# Ball screw linear stage, size 220

## Who needs it and why
- Builders of precision machining, measuring and assembly machines buy a finished axis from our catalogue and bolt it in.
- They supply the servo, the drive and the guarding. We supply the motion.

## Targets
- Table 220 mm square, stroke 200 mm, mounted level
- Payload 226 kg, centre of mass within 50 mm of the table's middle
- Thrust 720 N, speed 250 mm/s
- Accuracy within 10 µm over the stroke, also after the drive has warmed by 5 °C; repeatability within 2 µm
- At most 600 mm long without motor, 300 mm wide and 100 mm high
- At most 45 kg, so that two people can place it
- Running into either end at full load and speed must do no damage
- A broken limit-signal wire must stop the axis
- Moving cables can be changed without disturbing the alignment

## Must fit
- 200 W servo: 0.64 N m, 3,000 rpm, 60 mm flange, 50 mm pilot, four M5 on a 70 mm circle, shaft 30 mm long
- Clamping coupling, 32 mm in diameter and 48 mm long
- Machine: M8 bolts in two rows 194 mm apart, at 150 mm pitch
- Tooling: M8 on 180 x 190 mm, M6 on 100 x 120 mm
- M12 plugs, 24 V controls

## Surroundings
- Indoors, clean and dry, near 20 °C, inside a guarded machine

## Volume and cost
- 200 a year
- Works cost at most €3,000

## Our shop
- We turn, mill, grind, weld and assemble. Regular suppliers cast, forge, extrude, mould, cut sheet, heat-treat and coat.

The designer's answer:

**What the motor allows**

The servo settles the lead. At 3,000 rpm, 250 mm/s needs 5 mm per turn. The thrust is then 2π x 0.64 / 0.005 x 0.9 = 724 N, so the nut gets its 720 N with no reducer. A 10 mm lead would halve it to 362 N, and a 4 mm lead would stop at 200 mm/s.

The payload weighs 2,220 N. On four guide blocks, 158 mm apart across and 146 mm along, each carries 555 N. A centre of mass 50 mm off both ways adds 351 N and 380 N to the worst block. Thrust at the table top, 44 mm above the screw, adds 108 N. With the table's own weight that makes about 1.4 kN.

**Getting a nut under a low table**

The height limit shapes the section. Size 15 guides stand 24 mm from seat to block top, and the nut's flange is 36 mm high. On a flat bed the nut doesn't fit. Spacers under the table would make room, but add joints between guide and load. I raise the rail seats to 46 mm on two walls and run the screw in the channel between them, also 46 mm up. The nut's bracket reaches 45 mm below the table and clears the channel floor by 8 mm. Seat, guide and a 20 mm table add up to 90 mm.

I choose roller guides over ball guides of the same size, because line contact gives less under load. They are rated at 11.5 kN per block, so stiffness decides here, not strength. Each rail lies against a ground shoulder.

Bed and table are cast iron. On an aluminium bed, steel rails 480 mm long would differ in growth by about 5.5 µm per degree and bend it; iron nearly follows them. At 200 a year a sand pattern pays for these two pieces. Both are stress relieved before the first cut, then milled and ground. The bed's walls get 1.5 degrees of draft, and its underside is relieved so that it stands on two feet.

**The screw stretches and warms**

I take a 16 mm ground screw with a preloaded nut. Its core is 13.3 mm, or 139 mm². With the nut at the far end of the stroke, 291 mm lie between its flange and the middle of the thrust bearings, and 720 N stretches that by 7 µm. Warming by 5 °C adds 17 µm. An encoder on the motor would see neither, so the screw alone misses 10 µm. A finer screw would cost more and still grow. I spend the money on a glass scale that reads the table itself.

Holding the screw at both ends would lock that growth in: 206,000 x 11.5e-6 x 5 x 139 = 1.6 kN on the bearings, over twice the working thrust. So two 7002 angular contact bearings at the motor end take all thrust, and a 6001 at the far end slides in a plain bore. Whirling, at roughly 10,000 rpm over 392 mm of free length even with both ends taken as hinges, is far off.

The bearing bore and the motor's pilot are in one bracket, so their alignment is a machining matter and not an assembly one. The screw ends 22 mm before the servo's shaft, which leaves both hubs of the coupling 13 mm of shaft. The coupling enters through a 33 mm opening. This bracket and the far support are milled from cast iron stock; two more patterns would not help the cost.

**Where the scale can live**

Near the screw would be best for accuracy, but stop blocks fill one side of the channel and limit sensors the other. I stand the scale upright on a steel carrier outside the bed, where dirt doesn't settle on it. The price is distance: the glass is 124.5 mm from the centre line, so 10 µrad of yaw reads as 1.2 µm.

The glass lies in a groove with a ground floor and lower edge. A pin and a spot of adhesive fix its motor end; six acetal clamps let the rest slide. The read head hangs from the table on three milled steel pieces, whose screw clearances set its gap and angle.

**The ends of the stroke**

Table and payload at 250 mm/s hold 7.3 J. With screw and rotor I allow 10 J. The limits trip 2 mm past the stroke, and the bumpers stand 5 mm beyond. If the servo brakes at three times its rated thrust, it needs 10 J / 2.16 kN = 4.6 mm. Any delay uses up the rest, so a light touch on the bumper is possible.

A drive that ignores its limit can push with the full 2.16 kN. A urethane bumper of 820 N/mm would then give 8.2 mm, and the seals would leave the rail. I take a harder one of 1,300 N/mm, which takes the 10 J and the push in 5.9 mm and peaks at 7.7 kN. Its stop block has a dowel for the shear. On the 6 mm of pin in the block that is 257 N/mm², and mild steel yields at 235, so the block is C45, which stands about 300. The force acts 16 mm below the table and the screws sit 10 mm from the tipping edge, so each M6 sees 6.2 kN, against a preload of about 9 kN. I set the middle of the stroke 27 mm toward the far end. The blocks' outer seals then stop 0.6 mm inside the rail's end even with the bumper crushed that far. A bumper under about 1,140 N/mm would use that up, so its maker must guarantee the stiffness.

The supports meet the same 7.7 kN, 36 mm above their feet. The far support's screws sit 20 mm from its tipping edge. If the nearer M8 takes it all, it sees 13.9 kN, against a preload of about 17 kN. The bumper stands outside the dowels, so the nearer one takes 9.2 kN, or 470 N/mm², which a hardened pin bears. On the 6 mm of pin in the support that is 307 N/mm² in a round hole, more than in the stop block. But this pin stands in the slot, where it touches a flat along a line only and would dent it. In both supports, slot and round hole must change places before release. Cast iron is strong in compression and should then bear it, but the overrun test must show that the hole keeps its shape. The motor bracket is longer: its front screws sit 87 mm from the tipping edge and see 3.2 kN.

Three slotted photo sensors, two limits and a pre-origin, stand on an aluminium rail in the channel. One bent flag, 88 mm long, serves them all. They conduct while the beam is clear, so a broken wire looks like a limit.

**Cables**

The read head's cable is the only one that moves. It rolls at a radius of 22 mm in the trough between bed wall and carrier, and its cable is rated for 20 mm. A holder screwed on from the side clamps it under the table's lip. Both harnesses come potted to their M12 sockets, so nobody solders here.

**Putting it together**

Dowels and rails go on first, then sockets, sensors and cables while the channel is open. The motor bracket follows with its bearings. The table is fitted out upside down, set on the blocks and pushed against the two reference blocks. The screw comes in from the far end through the nut's bracket and the bearings. Nut and far housing have 0.5 mm of play, so they find the screw's line before they are tightened. Carrier, scale, head and cable holder come last.

**Check against the brief**

- Table and stroke: met, 220 mm square and 200 mm.
- Payload: met, about 1.4 kN on the worst block against 11.5 kN.
- Speed: met, 250 mm/s, with nothing over.
- Thrust: missed at the servo's rated torque. The 724 N at the nut leave only 4 N for the drag of guides and seals, and four sealed, preloaded blocks take more. Before release, that drag must be measured, and the catalogue must say for how much of a cycle the servo may exceed its rated torque to give 720 N on top of it.
- Accuracy and repeatability: to be tested with a laser interferometer, cold and warm. If the glass warms by 5 °C too, it grows 8e-6 x 5 x 200 mm = 8 µm over the stroke, and the control must correct for it with a temperature sensor, which isn't in the model yet. The machine's surface must be flat within about 8 µm, which is a lot to ask of a buyer. None has agreed yet; if they can't give it, the bed must stand on three points.
- Size: met, 525.5 x 265 x 90 mm over the head bracket.
- Mass: met on an estimate of 38 kg, to be weighed.
- Overrun: to be tested. By calculation the bumpers and stop blocks hold at both ends, even against the servo's full 2.16 kN; the supports need their dowel slots moved first.
- Broken limit wire: met, if the buyer's drive reads an open input as a limit.
- Moving cable: met; it changes with table, screw and head in place.
- Servo, coupling, machine bolts, tooling, M12 plugs and 24 V controls: met. The coupling has 0.5 mm of room all round in its opening, and the table is run to one end and then the other to uncover all the bed bolts.
- Surroundings: met in a clean, guarded machine only. The axis has no cover.
- Cost: not costed; quotes and shop hours must be added up against the €3,000 before release. Bought guides, only two castings, and small pieces milled or cut from stock without moulds all serve it.

There is no brake. That suits level mounting, and the catalogue allows no other: upright, 2,220 N of payload would sink without power, and 720 N of thrust can't lift it.

design.py (build123d, millimetres) builds the pieces and their assembly, and ends with product, the parts list, where each made piece names the folder of its shop programs. Its other words: bodies: what moves as one, the first standing still; joins: how the copies of a body hold; joints: a tree, each at 0 in the pose drawn; flexible: thin and springy; stops: copies that meet at the end of a range; couples: gears, screws, belts and cables; cables: drawn only; order: each copy with the way it comes from, and how far; show: about six seconds of the product at work; stands: false if it is held, hung or bolted down; mounted: what a wall, door or bench holds; part_of: the larger machine; carries: the load of its use; yearly: how many are made in a year; spec: the ratings, loads, sizes and flows of such a product; tools: tool points with their payload; unit: two parts of one bought reducer or screw. Part 1 of 2:

FILE: design.py
import math

from build123d import *


# x runs across the bed toward the scale, y along it toward the motor, z up from the bed's underside.

# Heights
AXIS_Z = 46  # the ball screw
SEAT_Z = 46  # rail seats
PAD_Z = 18  # ground pads under both supports
FLOOR_Z = 17  # channel floor and flanges
GUIDE_H = 24  # rail seat to block top
TABLE_Z = SEAT_Z + GUIDE_H  # the table's underside
TABLE_Y = 27

# Travel
STROKE, LEAD = 200, 5
LIMIT_Y = (-165, 127)  # the two limit sensors
HOME_Y = 57  # pre-origin sensor
LIMIT_RUN, STOP_RUN = 2, 5  # from the stroke's end to the limit, and on to the bumper
MID_Y = -27  # the stroke's middle; with a bumper crushed by 7, the blocks are still on their rails and the nut on its track
REACH = STROKE / 2 + LIMIT_RUN + STOP_RUN
TRAVEL = (MID_Y - REACH - TABLE_Y, MID_Y + REACH - TABLE_Y)

# Metric threads: pitch, clearance hole, counterbore; socket head's diameter and key
PITCH = {2: 0.4, 2.5: 0.45, 3: 0.5, 4: 0.7, 5: 0.8, 6: 1, 8: 1.25}
CLEAR = {2: 2.2, 2.5: 2.9, 3: 3.4, 4: 4.5, 5: 5.5, 6: 6.6, 8: 9}
COUNTERBORE = {3: 6.5, 4: 8, 5: 10, 6: 11, 8: 15}
CAP_HEAD = {3: (5.5, 2.5), 4: (7, 3), 5: (8.5, 4), 6: (10, 5), 8: (13, 6)}
BUTTON_HEAD = {2: (3.5, 1.2, 1.3), 2.5: (4.7, 1.4, 1.5), 3: (5.7, 1.65, 2)}  # diameter, height, key
RUN_OUT = 3  # pitches of drilled hole under a blind thread
LEAD_IN = 0.5  # chamfer at bores, spigots and shaft ends
SET_PLAY = 0.5  # round the ball nut and the far housing, which find the screw's line before they are tightened
PRESS = 0.04  # interference of plastics in bought units
DOWEL_D, DOWEL_OVER, DOWEL_L = 5, 0.004, 16  # ISO 8734; m6 is so much over at least
DOWEL_TIGHT, DOWEL_IN = 4.99, 10  # N7 hole of the piece that keeps the pin, and its depth
DOWEL_SLIP, DOWEL_ROOM = 5.02, 7  # F7 hole of the piece that comes off, and its depth
DOWEL_SLOT = 1  # the second dowel of every pair stands in a slot that points to the first
DOWEL_PILOT, PILOT_RUN = 4.8, 1.5  # drilled before reaming, and so much deeper

# Guides: size 15 roller rails with two blocks each
RAIL_X = 79
RAIL_W, RAIL_H, RAIL_L, RAIL_WAIST = 15, 16.5, 480, 10
RAIL_START, RAIL_END, RAIL_PITCH, RAIL_SCREWS, RAIL_SINK = -243, 17.5, 31.5, 15, 6
RAIL_HOLES = [(side * RAIL_X, RAIL_START + RAIL_END + k * RAIL_PITCH) for side in (1, -1) for k in range(RAIL_SCREWS)]
BLOCK_Y = 73  # from the table's middle
BLOCK_W, BLOCK_L, BLOCK_GAP, BLOCK_PITCH, BLOCK_THREAD = 34, 37, 4, 26, 5.5
CAP_L, SEAL_L, NIPPLE_Z, NIPPLE_THREAD = 9, 2, 20.5, 5
DATUM_H, DATUM_STEP, SIDE_PORT_D = 5, 0.3, 2  # ground band along a block's sides; closed grease ports in the caps' sides
CAP_SPOTS, CAP_THREAD = [(-12, 13), (12, 13)], 5  # M2 screws of seal and cap
SEAL_FACE = BLOCK_L / 2 + CAP_L + SEAL_L
BLOCKS = [(sx * RAIL_X, sy * BLOCK_Y) for sx in (1, -1) for sy in (-1, 1)]
BLOCK_SPOTS = [(i * BLOCK_PITCH / 2, j * BLOCK_PITCH / 2) for j in (-1, 1) for i in (-1, 0, 1)]

# Bed
BED_L, BED_W, BED_CORNER = 505, 215, 2
RELIEF_W, RELIEF_H = 96, 3
WALL_IN, WALL_OUT, WALL_DRAFT = 64, 86, 1.5  # as cast, at their tops
LEDGE_IN, LEDGE_OUT, LEDGE_Z, ROOT_R = 60, 90, 21, 3
SHOULDER_X, SHOULDER_Z, SHOULDER_SLOPE = RAIL_X - RAIL_W / 2, 48.5, 3.5
UNDERCUT_W, UNDERCUT_H = 2.5, 0.5  # lets the wheel run out at the shoulders of rails and scale
PAD_Y, FLOOR_R = (-212, 148), 10.5  # the floor lies between them
FOOT_X, FOOT_PITCH = 97, 150
FOOT_HOLES = [(side * FOOT_X, (k - 1.5) * FOOT_PITCH) for side in (1, -1) for k in range(4)]  # M8 bolts
SUNK_FEET, FOOT_SINK_D, FOOT_SINK = FOOT_HOLES[1:3], 14.5, 8.5  # behind the scale carrier the bolts' heads lie under the encoder cable's floor
END_X, END_Z, SMALL_THREAD = 70, (12, 31), 7  # M3 holes in the far end
RAIL_THREAD = 11

# Far support and its bearing housing
SUPPORT_W, SUPPORT_H, SUPPORT_L, SUPPORT_Y = 108, 49, 34, -250
AXIS_H = AXIS_Z - PAD_Z
RECESS_W, RECESS_L, RECESS_R = 72, 9, 3
BOLT_X, BOLT_SINK = 44, 11  # M8 screws of both supports
SUPPORT_BOLT_Y = 20
DOWEL_X = 28
HOUSING_D, HOUSING_W, HOUSING_H, HOUSING_T = 70, 62, 42, 4
SPIGOT_D, SPIGOT_L = 34, 9
HOUSING_SCREW_X, HOUSING_THREAD = 26, 10
HOUSING_Y = SUPPORT_Y + RECESS_L  # where its flange seats
FAR_BORE, FAR_D, FAR_W, FAR_RING = 12, 28, 8, 17.1  # bearing 6001
JOURNAL_OVER = 0.01  # m5
FAR_Y = HOUSING_Y - HOUSING_T

# Motor bracket with the fixed bearings
BRACKET_Y, BRACKET_L, BRACKET_CORNER = 152, 121, 4
PLATE_T, PLATE_H = 10, 84
SKIRT_L = 19
BRACKET_BOLT_Y = (13, 93)
BRACKET_DOWELS = [(side * 49, 45) for side in (-1, 1)]
POCKET_START, POCKET_W, POCKET_NECK, POCKET_TAPER, POCKET_FLOOR, POCKET_R = 27, 88, 52, 77, 8, 10.5  # its corners suit a 20 mm cutter
DRAIN_D, DRAIN_Y = 5, 106.5  # through the pocket's floor, beyond the bed's end
MOTOR_HOLE, MOTOR_PILOT, MOTOR_PILOT_L, MOTOR_CIRCLE, MOTOR_THREAD = 33, 50, 3.5, 70, 11  # 60 mm servo flange: pilot 50 H7, 4 x M5 on 70
MOTOR_HOLE_L = PLATE_T + 0.5  # the opening runs on through the pocket's corner radii, so that the coupling passes
FIXED_BORE, FIXED_D, FIXED_W, FIXED_RING = 15, 32, 9, 20.4  # sealed bearings 7002, face to face
FIXED_START, FIXED_LIP_D, FIXED_RELIEF = 3, 27, 1.5
GAP_SEAL_D = 20  # cover and bracket close round the spacers, and keep chips from the bearings' own seals
FIXED_Y = BRACKET_Y + FIXED_START
COVER_D, COVER_W, COVER_T, COVER_PLAY, COVER_PITCH, COVER_THREAD = 54, 42, 5, 0.03, 31, 12
COVER_GAP = 0.8  # under its flange; 0.15 is left with a bearing pair 0.5 narrow, a seat 0.1 deep and a spigot 0.05 short
COVER_SPOTS = [(i * COVER_PITCH / 2, j * COVER_PITCH / 2) for i in (-1, 1) for j in (-1, 1)]
MOTOR_SPOTS = [(MOTOR_CIRCLE / 2 * math.cos(math.radians(a)), MOTOR_CIRCLE / 2 * math.sin(math.radians(a))) for a in (45, 135, 225, 315)]
SPACER_D, SPACER_L, SPACER_PLAY, SPACER_CHAMFER = 19.5, 7, 0.03, 0.3
LOCK_D, LOCK_L = 25, 8  # M15 x 1
LOCK_Y = FIXED_Y + 2 * FIXED_W + SPACER_L

# Ball screw and nut
SCREW_D, GROOVE_R, GROOVE_DEPTH = 16, 1.65, 1.35
THREAD_Y = (FAR_Y + FAR_W, 140)  # the track runs out through the far shoulder, where the nut is run on from its sleeve
NECK_D, COLLAR_Y = 13, 144  # the wheel's run-out before the collar
DRIVE_D, DRIVE_Y = 12, (191, 221)  # h6; it ends 22 before a servo's shaft of 30, so both fill the 13 long hubs of a clamping bellows coupling 32 x 48
CIRCLIP_T, CIRCLIP_GROOVE, SHAFT_END = 1, 11.5, 2.2  # DIN 471, 12 x 1
NUT_D, NUT_L, RING_L = 34, 45, 7
WIPER_D, WIPER_L = 21, 4  # seats at both ends of the nut
FLANGE_W, FLANGE_H, FLANGE_T, FLANGE_R, FLANGE_SINK = 46, 36, 10, 4, 4.5
NUT_SPOTS = [(i * 18, j * 11) for i in (-1, 1) for j in (-1, 1)]

# Table
TABLE_W, TABLE_T, TABLE_EDGE, TABLE_SINK = 220, 20, 1, 8
LIP_H, LIP_X = 4, (-99, RAIL_X + BLOCK_W / 2)  # the second is the reference blocks' datum
BLOCK_HOLES = [(x + dx, y + dy) for x, y in BLOCKS for dx, dy in BLOCK_SPOTS]
LOAD_HOLES = {8: [(i * 90, j * 95) for i in (-1, 1) for j in (-1, 1)], 6: [(i * 50, j * 60) for i in (-1, 1) for j in (-1, 1)]}  # bolts may reach 18 deep
SIDE_HOLE_Y, SIDE_HOLE_Z, END_HOLE_Z = (61, 87), -1, 15

# Stop blocks under the table, with the bumpers that meet the supports
# Rated load, table, screw and rotor bring 10 J at 250 mm/s. With the servo still pushing its peak of 2,160 N, a bumper of 1,300 N/mm gives 5.9 mm and peaks at 7.7 kN.
# A block's dowel takes that in shear, and each of its M6 screws 6.2 kN, about two thirds of its preload.
BUMPER_D, BUMPER_L, BUMPER_PLATE, BUMPER_STUD, BUMPER_X, BUMPER_Z = 25, 20, 2, 12, 39, 54
STOP_W, STOP_L, STOP_H, STOP_PITCH, STOP_THREAD = 31, 20, 29, 16, 13  # the nut's flange passes them on its way in
STOP_FACES = (SUPPORT_Y + SUPPORT_L + BUMPER_L - MID_Y + REACH, BRACKET_Y - BUMPER_L - MID_Y - REACH)
STOPS = [(BUMPER_X, STOP_FACES[0] + STOP_L / 2), (BUMPER_X, STOP_FACES[1] - STOP_L / 2)]
STOP_SPOTS = [(side * STOP_PITCH / 2, 0) for side in (-1, 1)]
STOP_HOLES = [(x + dx, y) for x, y in STOPS for dx, _ in STOP_SPOTS]
STUD_Z = TABLE_Z - BUMPER_Z

# Nut bracket
YOKE_W, YOKE_H, YOKE_L, EAR_W, EAR_T, YOKE_R = 50, 45, 30, 78, 11, 2
EAR_X, EAR_Y, EAR_THREAD, NUT_THREAD = 32.5, (6.5, 23.5), 12, 12
EAR_HOLES = [(side * EAR_X, y) for side in (-1, 1) for y in EAR_Y]
EAR_DOWELS = [(side * EAR_X, YOKE_L / 2) for side in (-1, 1)]

# Scale, its carrier and clamps
CARRIER_L, CARRIER_T, CARRIER_H, CARRIER_LIFT = 374, 15, 59.5, 0.5
CARRIER_SCREW_Y, CARRIER_SCREW_Z, CARRIER_SINK, CARRIER_THREAD = (-177, 0, 177), 6, 6, 13
CARRIER_DOWEL_Y, CARRIER_DOWEL_Z = (-120, 120), 9
CARRIER_X = BED_W / 2 + CARRIER_T  # its outer face
SCALE_L, SCALE_H, SCALE_T, SCALE_Z = 364, 15, 3, 42
SCALE_SINK, SCALE_PLAY, SCALE_BEVEL = 1, 0.5, 0.3  # it lies in a groove, on the ground floor and lower edge
SCALE_X, SCALE_EDGE_Z, SCALE_PROUD = CARRIER_X - SCALE_SINK, SCALE_Z - SCALE_H / 2, SCALE_T - SCALE_SINK
PIN_D, PIN_L, PIN_TIGHT, PIN_PILOT, PIN_IN = 3, 8, 2.99, 2.8, 6  # the scale's end stop
PIN_Y = (SCALE_L + PIN_D + DOWEL_OVER) / 2
CLAMP_Y, CLAMP_L, CLAMP_H, CLAMP_T, CLAMP_LIP, CLAMP_SEAM = (-137, 40, 137), 31, 9, 4.5, 1, 1
CLAMP_POCKET, CLAMP_POCKET_R, CLAMP_WEB, CLAMP_PITCH, CLAMP_THREAD = (16, 6), 1.6, 2.5, 9, 5
CLAMP_HEEL, CLAMP_RELIEF = 1.5, 0.3  # it stands on heel and lip, so that its screws press the glass
CLAMP_HOLES = [(y + k * CLAMP_PITCH / 2, SCALE_Z + j * (SCALE_H + CLAMP_H) / 2) for y in CLAMP_Y for j in (-1, 1) for k in (-1, 1)]
SPARE_HOLES = [(i * 161, SCALE_Z + j * 14) for i in (-1, 1) for j in (-1, 1)]

# Read head and its bracket
HEAD_Y = -31  # from the table's middle
ARM_W, ARM_L, ARM_T, ARM_Z, NOSE_W, NOSE_L, ARM_R = 67, 25, 11, 74, 40, 45, 3.5
ARM_PITCH, ARM_THREAD = 54, 11.5
HANGER_X, HANGER_T, HANGER_W, HANGER_H = 136, 17, 38, 14
HANGER_SCREW_X, HANGER_PITCH, HANGER_SINK, HANGER_THREAD = 142, 20, 6.5, 9
LAP_T, LAP_H, LAP_GAP, LAP_PITCH = 9, 7, 0.5, 31
LAP_Z = ARM_Z - HANGER_H - LAP_H / 2
HEAD_PLATE_T, HEAD_PLATE_Z, HEAD_PLATE_TOE, HEAD_PLATE_STEP = 16, 39, 10, 50
HEAD_SCREW_Z, HEAD_PITCH, HEAD_SINK, HEAD_THREAD = 44, 10, 4.5, 6
HEAD_T, HEAD_W, HEAD_Z, HEAD_GAP = 8, 24, (28, 71), 0.8

# Sensors
SENSOR_RAIL_X, SENSOR_RAIL_W, SENSOR_RAIL_H, SENSOR_RAIL_Y = -38, 8, 10, (-208, 140)
SENSOR_RAIL_SCREW_Y = (-200, -20, 100)
SENSOR_YS = (LIMIT_Y[0], HOME_Y, LIMIT_Y[1])
TAB_W, TAB_T, TAB_Z, TAB_R, TAB_PITCH = 25, 3, (18, 50), 1.5, 14
TRIP_SLOT, TRIP_SINK = 3, 3  # slots in the rail set the trip points, from the open channel
TAB_SCREW_Z = FLOOR_Z + SENSOR_RAIL_H / 2
SENSOR_X, SENSOR_Z = SENSOR_RAIL_X - SENSOR_RAIL_W / 2 - TAB_T, 44  # its mounting face
SENSOR_PITCH, SENSOR_EAR, SENSOR_W, SENSOR_T, SENSOR_SLOT = 19, 3, 13.4, 6.4, 5
BEAM_X = SENSOR_X - SENSOR_W / 2
FLAG_L = LIMIT_Y[1] - LIMIT_Y[0] - STROKE - 2 * LIMIT_RUN
FLAG_Y = sum(LIMIT_Y) / 2 - MID_Y  # from the table's middle
FLAG_T, FLAG_H, FLAG_FOOT, FLAG_SCREW_X, FLAG_PITCH = 1.5, 17, 12, -44.5, 60

# Cables, clips, plugs and sockets
CABLE_D, LEAD_D, BEND_R = 4, 3, 15
CABLE_Z = TABLE_Z - LIP_H - CABLE_D / 2  # the encoder cable's upper run
CLIP_T, CLIP_W, CLIP_REACH = 1.2, 7, 5.5  # its screw stands CLIP_REACH beyond the cable's side
CLIP_GRIP = 2 * CLIP_T + 0.2
LOOP_X, LOOP_Y, LOOP_CLIP_Y = 102, 122, 31  # the loop rolls in the trough between the bed's wall and the scale carrier
PASS_Y, PASS_Z = 11, 27  # hole from the trough to the channel, between two rail screws
RETURN_X, RETURN_CLIP_Y, PAIR_X, PAIR_CLIP_Y, LANE_X = 49, 115, -55, 92, 57  # the lanes run past the motor bracket on both sides
BED_CLIPS = [(LOOP_X, LOOP_CLIP_Y, -1, CABLE_D), (RETURN_X, RETURN_CLIP_Y, -1, CABLE_D), (-LANE_X, -10, 1, LEAD_D), (PAIR_X, PAIR_CLIP_Y, 1, 2 * LEAD_D)]  # cable's x, y, side of the screw, size
BED_CLIP_HOLES = [(x + side * (CLIP_REACH + d / 2), y) for x, y, side, d in BED_CLIPS]
PLUG_W, PLUG_T, PLUG_L = 7, 5, 7
PLUG_NOSE, PLUG_KEY, PLUG_PLAY, BARB = (5, 3, 4), 1, 0.1, 0.3  # a plug's nose: width, thickness, length; its cut corner and its latch
PLUG_X, PLUG_Y = HANGER_X - HEAD_T / 2, HEAD_Y + HEAD_W / 2  # the socket in the read head's rear face
HOLDER_Y = PLUG_Y + PLUG_L + 2 * BEND_R  # where the cable's S-bend ends, from the table's middle
HOLDER_IN, HOLDER_FRONT, HOLDER_REAR, HOLDER_T = 5, -28, 7, 5  # its tongue, from there
HOLDER_EAR_T, HOLDER_EAR_H, HOLDER_SCREW_Y, HOLDER_GROOVE, HOLDER_SQUEEZE = 6, 7, (-24, -5), 5, 0.3
SOCKET_X, SOCKET_Z, SOCKET_BORE, SOCKET_ROOM = 74, 21, 13, 32  # in the ends of the bed's walls
SOCKET_FLANGE, SOCKET_FLANGE_T, SOCKET_PITCH, SOCKET_TAIL = 20, 3, 14, 12  # M12 A sockets with a square flange, which don't turn
SOCKET_SCREWS = [(i * SOCKET_PITCH / 2, j * SOCKET_PITCH / 2) for i in (-1, 1) for j in (-1, 1)]
WAY_D, WAY_L, WAY_Y, WAY_TURN, WAY_DIP = 11, 30, 226, 40, 20  # the plugs pass through these holes; their mouths are deburred

LOW = (Align.CENTER, Align.CENTER, Align.MIN)
HIGH = (Align.CENTER, Align.CENTER, Align.MAX)
UP, DOWN, REAR, FRONT, RIGHT, LEFT = (0, 0, 0), (180, 0, 0), (-90, 0, 0), (90, 0, 0), (0, 90, 0), (0, -90, 0)  # turn +z that way


# Features that many pieces share. Each cuts into the face that looks toward `way`, at the given points.
def tap_drill(size):
    return round(size - PITCH[size], 2)


def drill_depth(size, thread):
    return thread + RUN_OUT * PITCH[size]


def holes(points, way, d, depth, mouth=0):
    with Locations(*[Location(p, way) for p in points]):
        Cylinder(d / 2, depth, align=HIGH, mode=Mode.SUBTRACT)
        if mouth:
            Cone(d / 2, d / 2 + mouth, mouth, align=HIGH, mode=Mode.SUBTRACT)


def tapped(points, way, size, thread):
    holes(points, way, size, thread)
    holes(points, way, tap_drill(size), drill_depth(size, thread))


def counterbored(points, way, size, sink, depth):
    holes(points, way, CLEAR[size], depth)
    holes(points, way, COUNTERBORE[size], sink)


def dowelled(points, way, d, depth):
    holes(points, way, d, depth, 0.3)
    holes(points, way, DOWEL_PILOT, depth + PILOT_RUN)


def dowel_pair(points, way):  # in the piece that comes off: a hole, and a slot along x
    dowelled(points[:1], way, DOWEL_SLIP, DOWEL_ROOM)
    with BuildSketch(Location(points[1], way)) as slot:
        SlotCenterToCenter(DOWEL_SLOT, DOWEL_SLIP)
    extrude(slot.sketch, amount=-DOWEL_ROOM, mode=Mode.SUBTRACT)


def wall_lean(height):
    return height * math.tan(math.radians(WALL_DRAFT))


SUPPORT_BOLTS = [(side * BOLT_X, SUPPORT_BOLT_Y) for side in (-1, 1)]
SUPPORT_DOWELS = [(side * DOWEL_X, SUPPORT_BOLT_Y) for side in (-1, 1)]
BRACKET_BOLTS = [(side * BOLT_X, y) for side in (-1, 1) for y in BRACKET_BOLT_Y]
BED_BOLTS = [(x, SUPPORT_Y + y) for x, y in SUPPORT_BOLTS] + [(x, BRACKET_Y + y) for x, y in BRACKET_BOLTS]
BED_DOWELS = [(x, SUPPORT_Y + y) for x, y in SUPPORT_DOWELS] + [(x, BRACKET_Y + y) for x, y in BRACKET_DOWELS]
END_HOLES = [(side * END_X, z) for side in (-1, 1) for z in END_Z]
SOCKETS = [(side * SOCKET_X, BED_L / 2, SOCKET_Z) for side in (1, -1)]  # encoder, sensors
SOCKET_HOLES = [(x + dx, y, z + dz) for x, y, z in SOCKETS for dx, dz in SOCKET_SCREWS]


def way_direction(side):
    """Of the hole that leads the cables from the channel to a socket: outward, rearward and down."""
    turn, dip = math.radians(WAY_TURN), math.radians(WAY_DIP)
    return [side * math.sin(turn) * math.cos(dip), math.cos(turn) * math.cos(dip), -math.sin(dip)]


def way_point(side, back):
    """On that hole's axis, so far back from its end behind the socket."""
    return [end - back * step for end, step in zip((side * SOCKET_X, WAY_Y, SOCKET_Z), way_direction(side))]


def make_bed():
    slope_z = SHOULDER_Z - SHOULDER_SLOPE
    with BuildPart() as bed:
        with BuildSketch(Plane.XZ) as section:
            with BuildLine():
                Polyline(
                    (0, RELIEF_H), (RELIEF_W / 2, RELIEF_H), (RELIEF_W / 2 + RELIEF_H, 0), (BED_W / 2, 0), (BED_W / 2, FLOOR_Z),
                    (LEDGE_OUT, FLOOR_Z), (LEDGE_OUT, LEDGE_Z), (WALL_OUT + wall_lean(SEAT_Z - LEDGE_Z), LEDGE_Z), (WALL_OUT, SEAT_Z),
                    (SHOULDER_X + UNDERCUT_W, SEAT_Z), (SHOULDER_X + UNDERCUT_W, SEAT_Z - UNDERCUT_H), (SHOULDER_X, SEAT_Z - UNDERCUT_H),
                    (SHOULDER_X, SHOULDER_Z), (WALL_IN + SHOULDER_SLOPE, SHOULDER_Z), (WALL_IN, slope_z),
                    (WALL_IN - wall_lean(slope_z - LEDGE_Z), LEDGE_Z), (LEDGE_IN, LEDGE_Z), (LEDGE_IN, PAD_Z), (0, PAD_Z), close=True)
            make_face()
            fillet([v for v in section.vertices() if abs(v.Y - LEDGE_Z) < 0.01 and LEDGE_IN + 1 < v.X < LEDGE_OUT - 1], ROOT_R)
            mirror(about=Plane.YZ)
        extrude(amount=BED_L / 2, both=True)
        chamfer([e for e in bed.edges().filter_by(Axis.Z) if abs(e.center().X) > BED_W / 2 - 1], BED_CORNER)
        with BuildSketch(Plane.XY.offset(FLOOR_Z)):
            with Locations((0, sum(PAD_Y) / 2)):
                RectangleRounded(2 * LEDGE_IN, PAD_Y[1] - PAD_Y[0], FLOOR_R)
        extrude(amount=PAD_Z - FLOOR_Z, mode=Mode.SUBTRACT)
        holes([(x, y, FLOOR_Z) for x, y in FOOT_HOLES], UP, CLEAR[8], FLOOR_Z)
        holes([(x, y, LEDGE_Z) for x, y in SUNK_FEET], UP, FOOT_SINK_D, LEDGE_Z - FLOOR_Z + FOOT_SINK)
        tapped([(x, y, SEAT_Z) for x, y in RAIL_HOLES], UP, 4, RAIL_THREAD)
        holes([(x, y, PAD_Z) for x, y in BED_BOLTS], UP, 8, PAD_Z)
        dowelled([(x, y, PAD_Z) for x, y in BED_DOWELS], UP, DOWEL_TIGHT, DOWEL_IN)
        tapped([(SENSOR_RAIL_X, y, FLOOR_Z) for y in SENSOR_RAIL_SCREW_Y], UP, 3, SMALL_THREAD)
        tapped([(x, y, FLOOR_Z) for x, y in BED_CLIP_HOLES], UP, 3, SMALL_THREAD)
        tapped([(BED_W / 2, y, CARRIER_SCREW_Z) for y in CARRIER_SCREW_Y], RIGHT, 5, CARRIER_THREAD)
        holes([(BED_W / 2, y, CARRIER_DOWEL_Z) for y in CARRIER_DOWEL_Y], RIGHT, DOWEL_TIGHT, DOWEL_IN + PILOT_RUN, 0.3)
        tapped([(x, -BED_L / 2, z) for x, z in END_HOLES], FRONT, 3, SMALL_THREAD)
        holes([(LEDGE_OUT, PASS_Y, PASS_Z)], RIGHT, WAY_D, LEDGE_OUT - LEDGE_IN)
        tapped(SOCKET_HOLES, REAR, 3, SMALL_THREAD)
        holes(SOCKETS, REAR, SOCKET_BORE, SOCKET_ROOM, LEAD_IN)
        with Locations(*[Location((x, y - SOCKET_ROOM, z), FRONT) for x, y, z in SOCKETS]):  # the drill's point
            Cone(SOCKET_BORE / 2, 0, 0.3 * SOCKET_BORE, align=LOW, mode=Mode.SUBTRACT)
        with Locations(*[Plane(way_point(side, 0), z_dir=way_direction(side)) for side in (1, -1)]):
            Cylinder(WAY_D / 2, WAY_L, align=HIGH, mode=Mode.SUBTRACT)
    return bed.part


ARM_HOLES = [(HEAD_Y + side * ARM_PITCH / 2, ARM_Z + ARM_T / 2 - TABLE_Z) for side in (-1, 1)]
FLAG_HOLES = [(FLAG_SCREW_X, FLAG_Y + side * FLAG_PITCH / 2) for side in (-1, 1)]
HOLDER_HOLE_Y = tuple(HOLDER_Y + y for y in HOLDER_SCREW_Y)


def make_table():  # origin: the middle of its underside
    edge = TABLE_W / 2
    with BuildPart() as table:
        with BuildSketch(Plane.XZ):
            Polygon((-edge, -LIP_H), (LIP_X[0], -LIP_H), (LIP_X[0], 0), (LIP_X[1], 0), (LIP_X[1], -LIP_H), (edge, -LIP_H), (edge, TABLE_T), (-edge, TABLE_T), align=None)
        extrude(amount=edge, both=True)
        chamfer(table.edges().group_by(Axis.Z)[-1], TABLE_EDGE)
        counterbored([(x, y, TABLE_T) for x, y in BLOCK_HOLES], UP, 4, TABLE_SINK, TABLE_T)
        for size, spots in LOAD_HOLES.items():
            holes([(x, y, TABLE_T) for x, y in spots], UP, size, TABLE_T)
        tapped([(x, y, 0) for x, y in EAR_HOLES], DOWN, 6, EAR_THREAD)
        dowelled([(x, y, 0) for x, y in EAR_DOWELS + STOPS], DOWN, DOWEL_TIGHT, DOWEL_IN)
        tapped([(x, y, 0) for x, y in FLAG_HOLES], DOWN, 3, SMALL_THREAD + 1)
        tapped([(x, y, 0) for x, y in STOP_HOLES], DOWN, 6, STOP_THREAD)
        tapped([(edge, y, z) for y, z in ARM_HOLES], RIGHT, 4, ARM_THREAD)
        tapped([(edge, y, SIDE_HOLE_Z) for y in SIDE_HOLE_Y + HOLDER_HOLE_Y], RIGHT, 3, SMALL_THREAD)
        tapped([(0, -edge, END_HOLE_Z)], FRONT, 3, SMALL_THREAD)
        tapped([(0, edge, END_HOLE_Z)], REAR, 3, SMALL_THREAD)
    return table.part


def make_far_support():  # origin: on its foot, under the axis, at its outer face
    with BuildPart() as support:
        Box(SUPPORT_W, SUPPORT_L, SUPPORT_H, align=(Align.CENTER, Align.MIN, Align.MIN))
        with BuildSketch():
            RectangleRounded(RECESS_W, 2 * RECESS_L, RECESS_R)
        extrude(amount=SUPPORT_H, mode=Mode.SUBTRACT)
        holes([(0, RECESS_L, AXIS_H)], FRONT, SPIGOT_D, SUPPORT_L, LEAD_IN)
        tapped([(side * HOUSING_SCREW_X, RECESS_L, AXIS_H) for side in (-1, 1)], FRONT, 5, HOUSING_THREAD)
        counterbored([(x, y, SUPPORT_H) for x, y in SUPPORT_BOLTS], UP, 8, BOLT_SINK, SUPPORT_H)
        dowel_pair([(x, y, 0) for x, y in SUPPORT_DOWELS], DOWN)
    return support.part


def make_bearing_housing():  # the flange seats on z = 0, the spigot points to -z
    with BuildPart() as housing:
        with BuildSketch():
            Circle(HOUSING_D / 2)
            Rectangle(HOUSING_W, HOUSING_H, mode=Mode.INTERSECT)
        extrude(amount=HOUSING_T)
        Cylinder((SPIGOT_D - SET_PLAY) / 2, SPIGOT_L, align=HIGH)
        chamfer(housing.edges().group_by(Axis.Z)[0], LEAD_IN)
        holes([(0, 0, HOUSING_T)], UP, FAR_D, HOUSING_T + SPIGOT_L, LEAD_IN)  # H7, without a shoulder: the bearing slides as the screw warms
        holes([(side * HOUSING_SCREW_X, 0, HOUSING_T) for side in (-1, 1)], UP, CLEAR[5], HOUSING_T)
    return housing.part


POCKET_END, POCKET_WAIST = BRACKET_L - PLATE_T, POCKET_TAPER + (POCKET_W - POCKET_NECK) / 2
POCKET = [(-POCKET_W / 2, POCKET_START), (POCKET_W / 2, POCKET_START), (POCKET_W / 2, POCKET_TAPER), (POCKET_NECK / 2, POCKET_WAIST),
          (POCKET_NECK / 2, POCKET_END), (-POCKET_NECK / 2, POCKET_END), (-POCKET_NECK / 2, POCKET_WAIST), (-POCKET_W / 2, POCKET_TAPER)]
PLATE_TOP, PLATE_BOTTOM = AXIS_H + PLATE_H / 2, AXIS_H - PLATE_H / 2
FIXED_END = FIXED_START + 2 * FIXED_W


def make_motor_bracket():  # origin: on its foot, under the axis, at the face toward the table
    with BuildPart() as bracket:
        with BuildSketch(Plane.YZ):
            Polygon((0, 0), (BRACKET_L - SKIRT_L, 0), (BRACKET_L - SKIRT_L, PLATE_BOTTOM), (BRACKET_L, PLATE_BOTTOM), (BRACKET_L, PLATE_TOP),
                    (POCKET_END, PLATE_TOP), (POCKET_END, SUPPORT_H), (0, SUPPORT_H), align=None)
        extrude(amount=SUPPORT_W / 2, both=True)
        chamfer(bracket.edges().filter_by(Axis.Z).group_by(Axis.Y)[0], BRACKET_CORNER)
        with BuildSketch(Plane.XY.offset(POCKET_FLOOR)) as pocket:
            Polygon(*POCKET, align=None)
            fillet(pocket.vertices(), POCKET_R)
        extrude(amount=SUPPORT_H - POCKET_FLOOR, mode=Mode.SUBTRACT)
        holes([(0, 0, AXIS_H)], FRONT, FIXED_D, FIXED_END, LEAD_IN)
        holes([(0, 0, AXIS_H)], FRONT, FIXED_LIP_D, FIXED_END + FIXED_RELIEF)
        holes([(0, 0, AXIS_H)], FRONT, GAP_SEAL_D, POCKET_START)
        holes([(0, DRAIN_Y, PLATE_BOTTOM)], DOWN, DRAIN_D, POCKET_FLOOR - PLATE_BOTTOM)
        tapped([(x, 0, AXIS_H + z) for x, z in COVER_SPOTS], FRONT, 4, COVER_THREAD)
        holes([(0, BRACKET_L, AXIS_H)], REAR, MOTOR_PILOT, MOTOR_PILOT_L, LEAD_IN)
        holes([(0, BRACKET_L, AXIS_H)], REAR, MOTOR_HOLE, MOTOR_HOLE_L)
        holes([(x, BRACKET_L, AXIS_H + z) for x, z in MOTOR_SPOTS if z > 0], REAR, 5, PLATE_T)
        tapped([(x, BRACKET_L, AXIS_H + z) for x, z in MOTOR_SPOTS if z < 0], REAR, 5, MOTOR_THREAD)
        counterbored([(x, y, SUPPORT_H) for x, y in BRACKET_BOLTS], UP, 8, BOLT_SINK, SUPPORT_H)
        dowel_pair([(x, y, 0) for x, y in BRACKET_DOWELS], DOWN)
    return bracket.part


COVER_SPIGOT_L = FIXED_START + COVER_GAP


def make_bearing_cover():  # the spigot, toward -z, presses on the outer ring; the flange stays COVER_GAP off the bracket, so its screws take 1.5 N m only
    with BuildPart() as cover:
        with BuildSketch():
            Circle(COVER_D / 2)
            Rectangle(COVER_W, COVER_W, mode=Mode.INTERSECT)
        extrude(amount=COVER_T)
        Cylinder((FIXED_D - COVER_PLAY) / 2, COVER_SPIGOT_L, align=HIGH)
        chamfer(cover.edges().group_by(Axis.Z)[0], LEAD_IN)
        holes([(0, 0, -COVER_SPIGOT_L)], DOWN, FIXED_LIP_D, COVER_SPIGOT_L)
        holes([(0, 0, COVER_T)], UP, GAP_SEAL_D, COVER_T, LEAD_IN)
        holes([(x, y, COVER_T) for x, y in COVER_SPOTS], UP, CLEAR[4], COVER_T)
    return cover.part


def make_bearing_spacer():
    with BuildPart() as spacer:
        Cylinder(SPACER_D / 2, SPACER_L, align=LOW)
        holes([(0, 0, SPACER_L)], UP, FIXED_BORE + SPACER_PLAY, SPACER_L)
        chamfer(spacer.edges().filter_by(GeomType.CIRCLE), SPACER_CHAMFER)
    return spacer.part


YOKE = [(-EAR_W / 2, 0), (-EAR_W / 2, -EAR_T), (-YOKE_W / 2, -EAR_T), (-YOKE_W / 2, -YOKE_H), (YOKE_W / 2, -YOKE_H), (YOKE_W / 2, -EAR_T), (EAR_W / 2, -EAR_T), (EAR_W / 2, 0)]
NUT_Z = AXIS_Z - TABLE_Z


def make_nut_bracket():  # origin: on the table's underside, over the axis, at the face for the nut's flange
    with BuildPart() as bracket:
        with BuildSketch(Plane.XZ) as outline:
            Polygon(*YOKE, align=None)
            fillet([v for v in outline.vertices().group_by(Axis.Y)[1] if abs(v.X) < EAR_X], YOKE_R)
        extrude(amount=YOKE_L, dir=(0, 1, 0))
        holes([(0, 0, NUT_Z)], FRONT, NUT_D + SET_PLAY, YOKE_L, LEAD_IN)
        tapped([(x, 0, NUT_Z + z) for x, z in NUT_SPOTS], FRONT, 4, NUT_THREAD)
        holes([(x, y, 0) for x, y in EAR_HOLES], UP, CLEAR[6], EAR_T)
        dowel_pair([(x, y, 0) for x, y in EAR_DOWELS], UP)
    return bracket.part


def make_stop_block():  # its seat is z = 0
    with BuildPart() as block:
        Box(STOP_W, STOP_L, STOP_H, align=LOW)
        holes([(x, y, STOP_H) for x, y in STOP_SPOTS], UP, CLEAR[6], STOP_H)
        dowelled([(0, 0, 0)], DOWN, DOWEL_SLIP, DOWEL_ROOM)
        holes([(0, STOP_L / 2, STUD_Z)], REAR, 6, STOP_L)  # tapped through, for the bumper's stud
    return block.part


def make_scale_carrier():  # origin: on the bed's side, level with its underside
    with BuildPart() as carrier:
        with Locations((0, 0, CARRIER_LIFT)):
            Box(CARRIER_T, CARRIER_L, CARRIER_H, align=(Align.MIN, Align.CENTER, Align.MIN))
        with BuildSketch(Plane.YZ.offset(CARRIER_T)):  # the counterbores are open downward
            with Locations(*[(y, 0) for y in CARRIER_SCREW_Y]):
                SlotCenterToCenter(2 * CARRIER_SCREW_Z, COUNTERBORE[5], rotation=90)
        extrude(amount=-CARRIER_SINK, mode=Mode.SUBTRACT)
        holes([(CARRIER_T, y, CARRIER_SCREW_Z) for y in CARRIER_SCREW_Y], RIGHT, CLEAR[5], CARRIER_T)
        with Locations((CARRIER_T, 0, SCALE_EDGE_Z)):
            Box(SCALE_SINK, CARRIER_L, SCALE_H + SCALE_PLAY, align=(Align.MAX, Align.CENTER, Align.MIN), mode=Mode.SUBTRACT)
            Box(SCALE_SINK + UNDERCUT_H, CARRIER_L, UNDERCUT_W, align=(Align.MAX, Align.CENTER, Align.MIN), mode=Mode.SUBTRACT)
        holes([(CARRIER_T - SCALE_SINK, PIN_Y, SCALE_Z)], RIGHT, PIN_TIGHT, PIN_IN, 0.3)
        holes([(CARRIER_T - SCALE_SINK, PIN_Y, SCALE_Z)], RIGHT, PIN_PILOT, PIN_IN + PILOT_RUN)
        tapped([(CARRIER_T, y, z) for y, z in CLAMP_HOLES + SPARE_HOLES], RIGHT, 2.5, CLAMP_THREAD)
        dowelled([(0, CARRIER_DOWEL_Y[0], CARRIER_DOWEL_Z)], LEFT, DOWEL_SLIP, DOWEL_ROOM)
        with BuildSketch(Plane.YZ):
            with Locations((CARRIER_DOWEL_Y[1], CARRIER_DOWEL_Z)):
                SlotCenterToCenter(DOWEL_SLOT, DOWEL_SLIP)
        extrude(amount=DOWEL_ROOM, mode=Mode.SUBTRACT)
    return carrier.part


CLAMP_SPOTS = [(side * CLAMP_PITCH / 2, CLAMP_H / 2) for side in (-1, 1)]
CLAMP_SEAMS = [(side * CLAMP_POCKET[0] / 2, CLAMP_H) for side in (-1, 1)]


def make_scale_clamp():  # it lies on z = 0; the scale's edge is at y = 0, under the lip
    with BuildPart() as clamp:
        with BuildSketch(Plane.YZ):
            Polygon((0, CLAMP_RELIEF), (CLAMP_H - CLAMP_HEEL, CLAMP_RELIEF), (CLAMP_H - CLAMP_HEEL, 0), (CLAMP_H, 0), (CLAMP_H, CLAMP_T),
                    (-CLAMP_LIP, CLAMP_T), (-CLAMP_LIP, SCALE_PROUD), (0, SCALE_PROUD), align=None)
        extrude(amount=CLAMP_L / 2, both=True)
        with BuildSketch(Plane.XY.offset(CLAMP_WEB)):
            with Locations((0, CLAMP_H / 2)):
                RectangleRounded(*CLAMP_POCKET, CLAMP_POCKET_R)
        extrude(amount=CLAMP_T, mode=Mode.SUBTRACT)
        holes([(x, y, CLAMP_WEB) for x, y in CLAMP_SPOTS], UP, CLEAR[2.5], CLAMP_WEB)
        holes([(x, y, CLAMP_T) for x, y in CLAMP_SEAMS], UP, CLAMP_SEAM, CLAMP_T)
    return clamp.part


ARM = [(0, -ARM_W / 2), (ARM_L, -ARM_W / 2), (ARM_L, -NOSE_W / 2), (NOSE_L, -NOSE_W / 2), (NOSE_L, NOSE_W / 2), (ARM_L, NOSE_W / 2), (ARM_L, ARM_W / 2), (0, ARM_W / 2)]
HANGER_YS = (-HANGER_PITCH / 2, HANGER_PITCH / 2)
LAP_YS = (-LAP_PITCH / 2, LAP_PITCH / 2)
HEAD_YS = (-HEAD_PITCH / 2, HEAD_PITCH / 2)


def make_head_arm():  # origin: on the table's side, at the arm's underside
    with BuildPart() as arm:
        with BuildSketch() as outline:
            Polygon(*ARM, align=None)
            fillet([v for v in outline.vertices().group_by(Axis.X)[1] if abs(v.Y) < ARM_PITCH / 2], ARM_R)
        extrude(amount=ARM_T)
        holes([(ARM_L, side * ARM_PITCH / 2, ARM_T / 2) for side in (-1, 1)], RIGHT, CLEAR[4], ARM_L)
        counterbored([(HANGER_SCREW_X - TABLE_W / 2, y, ARM_T) for y in HANGER_YS], UP, 6, HANGER_SINK, ARM_T)
    return arm.part


def make_head_hanger():  # origin: the top edge of its inner face
    with BuildPart() as hanger:
        with BuildSketch(Plane.XZ):
            Polygon((0, 0), (0, -HANGER_H - LAP_H), (LAP_T, -HANGER_H - LAP_H), (LAP_T, -HANGER_H), (HANGER_T, -HANGER_H), (HANGER_T, 0), align=None)
        extrude(amount=HANGER_W / 2, both=True)
        tapped([(HANGER_SCREW_X - HANGER_X, y, 0) for y in HANGER_YS], UP, 6, HANGER_THREAD)
        holes([(LAP_T, y, LAP_Z - ARM_Z) for y in LAP_YS], RIGHT, 3, LAP_T)
    return hanger.part


HEAD_PLATE_TOP, HEAD_PLATE_LAP = LAP_H / 2 - LAP_GAP, -LAP_H / 2 - LAP_GAP
HEAD_PLATE = [(-HANGER_W / 2, HEAD_PLATE_Z - LAP_Z), (HEAD_PLATE_TOE, HEAD_PLATE_Z - LAP_Z), (HANGER_W / 2, HEAD_PLATE_STEP - LAP_Z), (HANGER_W / 2, HEAD_PLATE_TOP), (-HANGER_W / 2, HEAD_PLATE_TOP)]


def make_head_plate():  # origin: on the face for the head, level with the lap's screws
    with BuildPart() as plate:
        with BuildSketch(Plane.YZ):
            Polygon(*HEAD_PLATE, align=None)
        extrude(amount=HEAD_PLATE_T)
        with Locations((0, 0, HEAD_PLATE_LAP)):
            Box(LAP_T, HANGER_W, LAP_H, align=(Align.MIN, Align.CENTER, Align.MIN), mode=Mode.SUBTRACT)
        holes([(HEAD_PLATE_T, y, 0) for y in LAP_YS], RIGHT, CLEAR[3], HEAD_PLATE_T)
        counterbored([(HEAD_PLATE_T, y, HEAD_SCREW_Z - LAP_Z) for y in HEAD_YS], RIGHT, 3, HEAD_SINK, HEAD_PLATE_T)
    return plate.part


HOLDER_SIDE = TABLE_W / 2 - LOOP_X
HOLDER_OUT, HOLDER_DEPTH, HOLDER_SCREW_Z = HOLDER_SIDE + HOLDER_EAR_T, CABLE_D - HOLDER_SQUEEZE, LIP_H + SIDE_HOLE_Z


def make_cable_holder():  # origin: under the table's lip, where the S-bend ends; its groove presses the cable against the lip
    with BuildPart() as holder:
        with Locations((-HOLDER_IN, HOLDER_FRONT)):
            Box(HOLDER_IN + HOLDER_OUT, HOLDER_REAR - HOLDER_FRONT, HOLDER_T, align=(Align.MIN, Align.MIN, Align.MAX))
        with Locations((HOLDER_SIDE, HOLDER_FRONT)):
            Box(HOLDER_EAR_T, -HOLDER_FRONT, HOLDER_EAR_H, align=(Align.MIN, Align.MIN, Align.MIN))
        with BuildSketch(Plane.XY.offset(-HOLDER_DEPTH)):
            with Locations((BEND_R, 0)):
                Circle(BEND_R + HOLDER_GROOVE / 2)
                Circle(BEND_R - HOLDER_GROOVE / 2, mode=Mode.SUBTRACT)
                Rectangle(2 * BEND_R, 2 * BEND_R, align=(Align.MAX, Align.MAX), mode=Mode.INTERSECT)
            Rectangle(HOLDER_GROOVE, HOLDER_REAR, align=(Align.CENTER, Align.MIN))
        extrude(amount=HOLDER_DEPTH + HOLDER_EAR_H, mode=Mode.SUBTRACT)
        holes([(HOLDER_OUT, y, HOLDER_SCREW_Z) for y in HOLDER_SCREW_Y], RIGHT, CLEAR[3], HOLDER_EAR_T)
    return holder.part


TAB_HOLE_YS = [y + side * TAB_PITCH / 2 for y in SENSOR_YS for side in (-1, 1)]


def make_sensor_rail():  # origin: on the channel's floor, at the bed's middle
    with BuildPart() as rail:
        with Locations((0, sum(SENSOR_RAIL_Y) / 2)):
            Box(SENSOR_RAIL_W, SENSOR_RAIL_Y[1] - SENSOR_RAIL_Y[0], SENSOR_RAIL_H, align=LOW)
        holes([(0, y, SENSOR_RAIL_H) for y in SENSOR_RAIL_SCREW_Y], UP, CLEAR[3], SENSOR_RAIL_H)
        for width, depth in ((CLEAR[3], SENSOR_RAIL_W), (COUNTERBORE[3], TRIP_SINK)):
            with BuildSketch(Plane.YZ.offset(SENSOR_RAIL_W / 2)):
                with Locations(*[(y, SENSOR_RAIL_H / 2) for y in TAB_HOLE_YS]):
                    SlotCenterToCenter(TRIP_SLOT, width)
            extrude(amount=-depth, mode=Mode.SUBTRACT)
    return rail.part


TAB_H = TAB_Z[1] - TAB_Z[0]
TAB_FOOT = [(side * TAB_PITCH / 2, TAB_SCREW_Z - TAB_Z[0]) for side in (-1, 1)]
TAB_THREADS = [(side * SENSOR_PITCH / 2, SENSOR_Z - TAB_Z[0]) for side in (-1, 1)]


def make_sensor_plate():
    with BuildPart() as plate:
        with BuildSketch():
            RectangleRounded(TAB_W, TAB_H, TAB_R, align=(Align.CENTER, Align.MIN))
        extrude(amount=TAB_T)
        holes([(x, y, TAB_T) for x, y in TAB_FOOT + TAB_THREADS], UP, 3, TAB_T)
    return plate.part


def angle_section(foot, leg, t):  # a sheet bent at a radius of its thickness; its outer corner is the origin, the foot along +x, the leg along +y
    with BuildSketch() as section:
        Polygon((0, 0), (foot, 0), (foot, t), (t, t), (t, leg), (0, leg), align=None)
        fillet(section.vertices().sort_by_distance((t, t))[0], t)
        fillet(section.vertices().sort_by_distance((0, 0))[0], 2 * t)
    return section.sketch


FLAG_X = BEAM_X - FLAG_T / 2  # the blade's outer face
FLAG_SPOTS = [(x - FLAG_X, y - FLAG_Y) for x, y in FLAG_HOLES]


def make_sensor_flag():  # the foot lies on z = 0, the blade stands up at x = 0
    with BuildPart() as flag:
        extrude(Plane.XZ * angle_section(FLAG_FOOT, FLAG_H, FLAG_T), amount=FLAG_L / 2, both=True)
        holes([(x, y, FLAG_T) for x, y in FLAG_SPOTS], UP, CLEAR[3], FLAG_T)
    return flag.part


# Bought parts
def rail_section(play):  # a vee on each side carries two rows of rollers
    w, n, top = RAIL_W / 2 + play, RAIL_WAIST / 2 + play, RAIL_H + play
    with BuildSketch(Plane.XZ) as section:
        Polygon((0, 0), (w - 0.5, 0), (w, 0.5), (w, 6), (n, 8.5), (n, 11), (w, 13.5), (w, top - 0.7), (w - 0.7, top), (0, top), align=None)
        mirror(about=Plane.YZ)
    return section.sketch


def make_rail():  # from y = 0 along +y
    with BuildPart() as rail:
        extrude(rail_section(0), amount=RAIL_L, dir=(0, 1, 0))
        counterbored([(0, y - RAIL_START, RAIL_H) for x, y in RAIL_HOLES[:RAIL_SCREWS]], UP, 4, RAIL_SINK, RAIL_H)
    return rail.part


def make_roller_block():  # origin: on the rail's seat, as for its caps and seals
    with BuildPart() as block:
        with Locations((0, 0, GUIDE_H)):
            Box(BLOCK_W, BLOCK_L, GUIDE_H - BLOCK_GAP, align=HIGH)
        chamfer(block.edges().filter_by(Axis.Y), 0.5)
        with Locations((0, 0, GUIDE_H - DATUM_H)):
            with GridLocations(BLOCK_W, 0, 2, 1):
                Box(2 * DATUM_STEP, BLOCK_L, GUIDE_H, align=HIGH, mode=Mode.SUBTRACT)
        with Locations((0, 0, GUIDE_H)):
            with GridLocations(BLOCK_PITCH / 2, 0, 2, 1):
                Box(5, BLOCK_L, 0.3, align=HIGH, mode=Mode.SUBTRACT)
        extrude(rail_section(0.05), amount=BLOCK_L, both=True, mode=Mode.SUBTRACT)
        holes([(x, y, GUIDE_H) for x, y in BLOCK_SPOTS], UP, 4, BLOCK_THREAD + 0.5)
        for side, way in ((-1, FRONT), (1, REAR)):
            holes([(x, side * BLOCK_L / 2, z) for x, z in CAP_SPOTS], way, 2, CAP_THREAD + 1)
    return block.part


def make_end_cap():  # it turns the rollers round and holds the lubricating plate
    with BuildPart() as cap:
        with BuildSketch(Plane.XZ.offset(-BLOCK_L / 2)):
            with Locations((0, BLOCK_GAP)):
                RectangleRounded(BLOCK_W - 2 * DATUM_STEP, GUIDE_H - BLOCK_GAP - 0.5, 1, align=(Align.CENTER, Align.MIN))
        extrude(amount=-CAP_L)
        extrude(rail_section(0.3), amount=BLOCK_L, both=True, mode=Mode.SUBTRACT)
        holes([(x, SEAL_FACE, z) for x, z in CAP_SPOTS], REAR, CLEAR[2], SEAL_L + CAP_L)
        holes([(0, SEAL_FACE, NIPPLE_Z)], REAR, 3, NIPPLE_THREAD + 1)
        for side, way in ((-1, LEFT), (1, RIGHT)):
            holes([(side * BLOCK_W / 2, (BLOCK_L + CAP_L) / 2, NIPPLE_Z)], way, SIDE_PORT_D, SIDE_PORT_D)
    return cap.part


def make_end_seal():
    with BuildPart() as seal:
        with BuildSketch(Plane.XZ.offset(-SEAL_FACE)):
            with Locations((0, BLOCK_GAP)):
                RectangleRounded(BLOCK_W - 3, GUIDE_H - BLOCK_GAP - 1, 2, align=(Align.CENTER, Align.MIN))
        extrude(amount=SEAL_L)
        extrude(rail_section(0.1), amount=BLOCK_L, both=True, mode=Mode.SUBTRACT)
        holes([(x, SEAL_FACE, z) for x, z in CAP_SPOTS], REAR, CLEAR[2], SEAL_L)
        holes([(0, SEAL_FACE, NIPPLE_Z)], REAR, 3.1, SEAL_L)
    return seal.part


def make_grease_nipple():  # M3
    with BuildPart() as nipple:
        with BuildSketch():
            RegularPolygon(2, 6, major_radius=False)
        extrude(amount=2)
        Cylinder(1.5, NIPPLE_THREAD, align=HIGH)
        with Locations((0, 0, 3)):
            Sphere(1.6)
    return nipple.part


def make_screw_shaft():  # along z, which is the bed's y
    tip, (shoulder, neck), seat = FAR_Y - SHAFT_END, THREAD_Y, FIXED_Y - SPACER_L
    far, r, fixed, drive, c = (FAR_BORE + JOURNAL_OVER) / 2, SCREW_D / 2, FIXED_BORE / 2, DRIVE_D / 2, LEAD_IN
    turns = math.ceil((neck - shoulder) / LEAD)
    with BuildPart() as groove:  # one turn of the ball track
        with BuildLine() as track:
            Helix(LEAD, LEAD, r)
        with BuildSketch(Plane.XZ):
            with Locations((r + GROOVE_R - GROOVE_DEPTH, 0)):
                Circle(GROOVE_R)
        sweep(path=track.line, is_frenet=True)
    with BuildPart() as shaft:
        with Locations((0, 0, shoulder)):
            Cylinder(r, neck - shoulder, align=LOW, rotation=(0, 0, 90))
        with Locations(*[(0, 0, shoulder + k * LEAD) for k in range(-1, turns + 1)]):
            add(groove.part, mode=Mode.SUBTRACT)
        with BuildSketch(Plane.XZ):
            Polygon((0, tip + 2), (1.5, tip), (far - c, tip), (far, tip + c), (far, FAR_Y - CIRCLIP_T - 0.1), (CIRCLIP_GROOVE / 2, FAR_Y - CIRCLIP_T - 0.1), (CIRCLIP_GROOVE / 2, FAR_Y),
                    (far, FAR_Y), (far, shoulder), (0, shoulder), align=None)
            Polygon((0, neck), (NECK_D / 2, neck), (NECK_D / 2, COLLAR_Y), (SPACER_D / 2, COLLAR_Y), (SPACER_D / 2, seat), (fixed, seat), (fixed, DRIVE_Y[0] - c),
                    (fixed - c, DRIVE_Y[0]), (drive, DRIVE_Y[0]), (drive, DRIVE_Y[1] - c), (drive - c, DRIVE_Y[1]), (0, DRIVE_Y[1]), align=None)
        revolve(axis=Axis.Z)
    return shaft.part

def make_ball_nut():  # the flange seats on z = 0, the body points to +z
    with BuildPart() as nut:
        with BuildSketch():
            RectangleRounded(FLANGE_W, FLANGE_H, FLANGE_R)
        extrude(amount=-FLANGE_T)
        Cylinder(NUT_D / 2, NUT_L, align=LOW)
        chamfer(nut.edges().group_by(Axis.Z)[-1], LEAD_IN)
        holes([(0, 0, NUT_L)], UP, SCREW_D + 0.4, NUT_L + FLANGE_T)
        holes([(0, 0, -FLANGE_T)], DOWN, WIPER_D, 1)
        holes([(0, 0, NUT_L)], UP, WIPER_D, WIPER_L)
        counterbored([(x, y, -FLANGE_T) for x, y in NUT_SPOTS], DOWN, 4, FLANGE_SINK, FLANGE_T)
        holes([(NUT_SPOTS[0][0], 0, -FLANGE_T)], DOWN, 5, 7)  # grease port
    return nut.part


def make_lubricator():
    with BuildPart() as ring:
        Cylinder(NUT_D / 2 - 0.2, RING_L, align=LOW)
        fillet(ring.edges().group_by(Axis.Z)[-1], 1)
        Cylinder((WIPER_D + PRESS) / 2, WIPER_L, align=HIGH)
        holes([(0, 0, RING_L)], UP, SCREW_D + 0.4, RING_L + WIPER_L)
    return ring.part


def make_inner_ring(bore, d, width):
    with BuildPart() as ring:
        Cylinder(d / 2, width, align=LOW)
        holes([(0, 0, width)], UP, bore, width)
        chamfer(ring.edges().filter_by(GeomType.CIRCLE).group_by(SortBy.RADIUS)[0], 0.3)
    return ring.part


def make_outer_ring(inner, d, width):  # with its balls and both seals
    with BuildPart() as ring:
        Cylinder(d / 2, width, align=LOW)
        chamfer(ring.edges().filter_by(GeomType.CIRCLE), 0.3)
        holes([(0, 0, width)], UP, inner + 0.1, width)
        holes([(0, 0, width)], UP, d - 5, 0.5)
        holes([(0, 0, 0)], DOWN, d - 5, 0.5)
    return ring.part


def make_lock_nut():
    with BuildPart() as nut:
        Cylinder(LOCK_D / 2, LOCK_L, align=LOW)
        chamfer(nut.edges().filter_by(GeomType.CIRCLE), 1)
        with PolarLocations(LOCK_D / 2, 4):  # for a hook spanner
            Box(3.6, 4, LOCK_L, align=LOW, mode=Mode.SUBTRACT)
        holes([(0, 0, LOCK_L)], UP, FIXED_BORE, LOCK_L)
    return nut.part


def make_circlip():
    inner, back, lug, gap, eye = CIRCLIP_GROOVE / 2, 1.8, 3.3, 3.3, 1.7
    across = (gap + lug) / 2
    with BuildPart() as ring:
        with BuildSketch():
            with Locations((0, 0.2 * back)):
                Circle(inner + 0.8 * back)
            with Locations((-across, -0.6 * inner), (across, -0.6 * inner)):
                Rectangle(lug, inner + lug, align=(Align.CENTER, Align.MAX))
            Circle(inner + lug, mode=Mode.INTERSECT)
            Circle(inner, mode=Mode.SUBTRACT)
            Rectangle(gap, inner + 2 * lug, align=(Align.CENTER, Align.MAX), mode=Mode.SUBTRACT)
            with Locations(*[(side * across, -math.sqrt((inner + lug - eye) ** 2 - across**2)) for side in (-1, 1)]):
                Circle(eye / 2, mode=Mode.SUBTRACT)
        extrude(amount=CIRCLIP_T)
    return ring.part


def make_scale():
    with BuildPart() as glass:
        Box(SCALE_T, SCALE_L, SCALE_H, align=(Align.MIN, Align.CENTER, Align.CENTER))
        chamfer(glass.edges().filter_by(Axis.Y), SCALE_BEVEL)
    return glass.part


def make_plug_nose(play=0):  # toward -z; with play, the room for it in its socket
    w, t, length = PLUG_NOSE[0] / 2 + play, PLUG_NOSE[1] / 2 + play, PLUG_NOSE[2] + play
    with BuildPart() as nose:
        with BuildSketch():
            Polygon((-w, -t), (w - PLUG_KEY, -t), (w, PLUG_KEY - t), (w, t), (-w, t), align=None)
        extrude(amount=-length)
        with BuildSketch(Plane.YZ):
            Polygon((t, -length), (t + BARB, -length / 2), (t, BARB - length / 2), align=None)
        extrude(amount=w / 2, both=True)
    return nose.part


def make_plug():  # it seats on z = 0
    with BuildPart() as plug:
        Box(PLUG_W, PLUG_T, PLUG_L, align=LOW)
        fillet(plug.edges().filter_by(Axis.Z), 1)
        add(make_plug_nose())
    return plug.part


def make_read_head():  # origin: on its mounting face, level with the bed's underside
    with BuildPart() as head:
        with Locations((0, 0, HEAD_Z[0])):
            Box(HEAD_T, HEAD_W, HEAD_Z[1] - HEAD_Z[0], align=(Align.MAX, Align.CENTER, Align.MIN))
        fillet(head.edges().filter_by(Axis.X), 1.5)
        with Locations((0, 0, SCALE_Z)):  # the scanning window reaches in between the clamps
            Box(HANGER_X - SCALE_X - SCALE_T - HEAD_GAP, 16, 9, align=(Align.MAX, Align.CENTER, Align.CENTER))
        add(Location((-HEAD_T / 2, HEAD_W / 2, CABLE_Z), REAR) * make_plug_nose(PLUG_PLAY), mode=Mode.SUBTRACT)
        holes([(0, y, HEAD_SCREW_Z) for y in HEAD_YS], RIGHT, 3, HEAD_THREAD)
    return head.part


SENSOR_FOOT, SENSOR_TOP, SENSOR_THROAT = -6, 16, 9


def make_photo_sensor():  # origin: on its mounting face, between the screws
    with BuildPart() as sensor:
        with BuildSketch(Plane.YZ):
            SlotCenterToCenter(SENSOR_PITCH, 7)
        extrude(amount=-SENSOR_EAR)
        with Locations((0, 0, SENSOR_FOOT)):
            Box(SENSOR_W, SENSOR_T, SENSOR_TOP - SENSOR_FOOT, align=(Align.MAX, Align.CENTER, Align.MIN))
        with Locations((-SENSOR_W / 2, 0, SENSOR_TOP)):
            Box(SENSOR_SLOT, SENSOR_T, SENSOR_THROAT, align=HIGH, mode=Mode.SUBTRACT)
        holes([(0, side * SENSOR_PITCH / 2, 0) for side in (-1, 1)], RIGHT, 3.5, SENSOR_EAR)
        add(Location((-SENSOR_W / 2, 0, SENSOR_FOOT), DOWN) * make_plug_nose(PLUG_PLAY), mode=Mode.SUBTRACT)
    return sensor.part


def make_bumper():  # solid urethane, cast onto its plate
    with BuildPart() as bumper:
        with Locations((0, 0, BUMPER_PLATE)):
            Cylinder(BUMPER_D / 2, BUMPER_L - BUMPER_PLATE, align=LOW)
        fillet(bumper.edges().group_by(Axis.Z)[-1], 1)
    return bumper.part


def make_bumper_plate():  # it seats on z = 0
    with BuildPart() as plate:
        Cylinder(BUMPER_D / 2, BUMPER_PLATE, align=LOW)
        Cylinder(6 / 2, BUMPER_STUD, align=HIGH)
        chamfer(plate.edges().group_by(Axis.Z)[0], LEAD_IN)
    return plate.part


def make_cable_clip(d):  # the cable runs along y, the screw is at +x
    r, bend, screw = (d + CLIP_T) / 2, 1 + CLIP_T / 2, CLIP_REACH + d / 2
    centre, upper, end = r + CLIP_T / 2, CLIP_GRIP - CLIP_T / 2, screw + CLIP_W / 2
    fall = math.degrees(math.asin((centre - upper - bend) / (r + bend)))
    knee = (r + bend) * math.cos(math.radians(fall))
    with BuildPart() as clip:
        with BuildLine(Plane.XZ) as path:
            Line((end, CLIP_T / 2), (0, CLIP_T / 2))
            CenterArc((0, centre), r, -90, -270 - fall)
            CenterArc((knee, upper + bend), bend, 180 - fall, 90 + fall)
            Line((knee, upper), (end, upper))
        with BuildSketch(Plane(origin=(end, 0, CLIP_T / 2), x_dir=(0, 1, 0), z_dir=(-1, 0, 0))):
            Rectangle(CLIP_W, CLIP_T)
        sweep(path=path.line)
        holes([(screw, 0, CLIP_GRIP)], UP, CLEAR[3], CLIP_GRIP)
        fillet(clip.edges().filter_by(Axis.Z).group_by(Axis.X)[-1], 0.4 * CLIP_W)
    return clip.part


SOCKET_MATE, SOCKET_BARREL, SOCKET_FACE, SOCKET_CORE, SOCKET_DEEP, SOCKET_POTTING, SOCKET_PLAY = 12, 14, 12, 8.4, 9, 10, 0.2
SOCKET_L = SOCKET_FACE + SOCKET_TAIL
SOCKET_PIN = {8: 0.8, 12: 0.6}
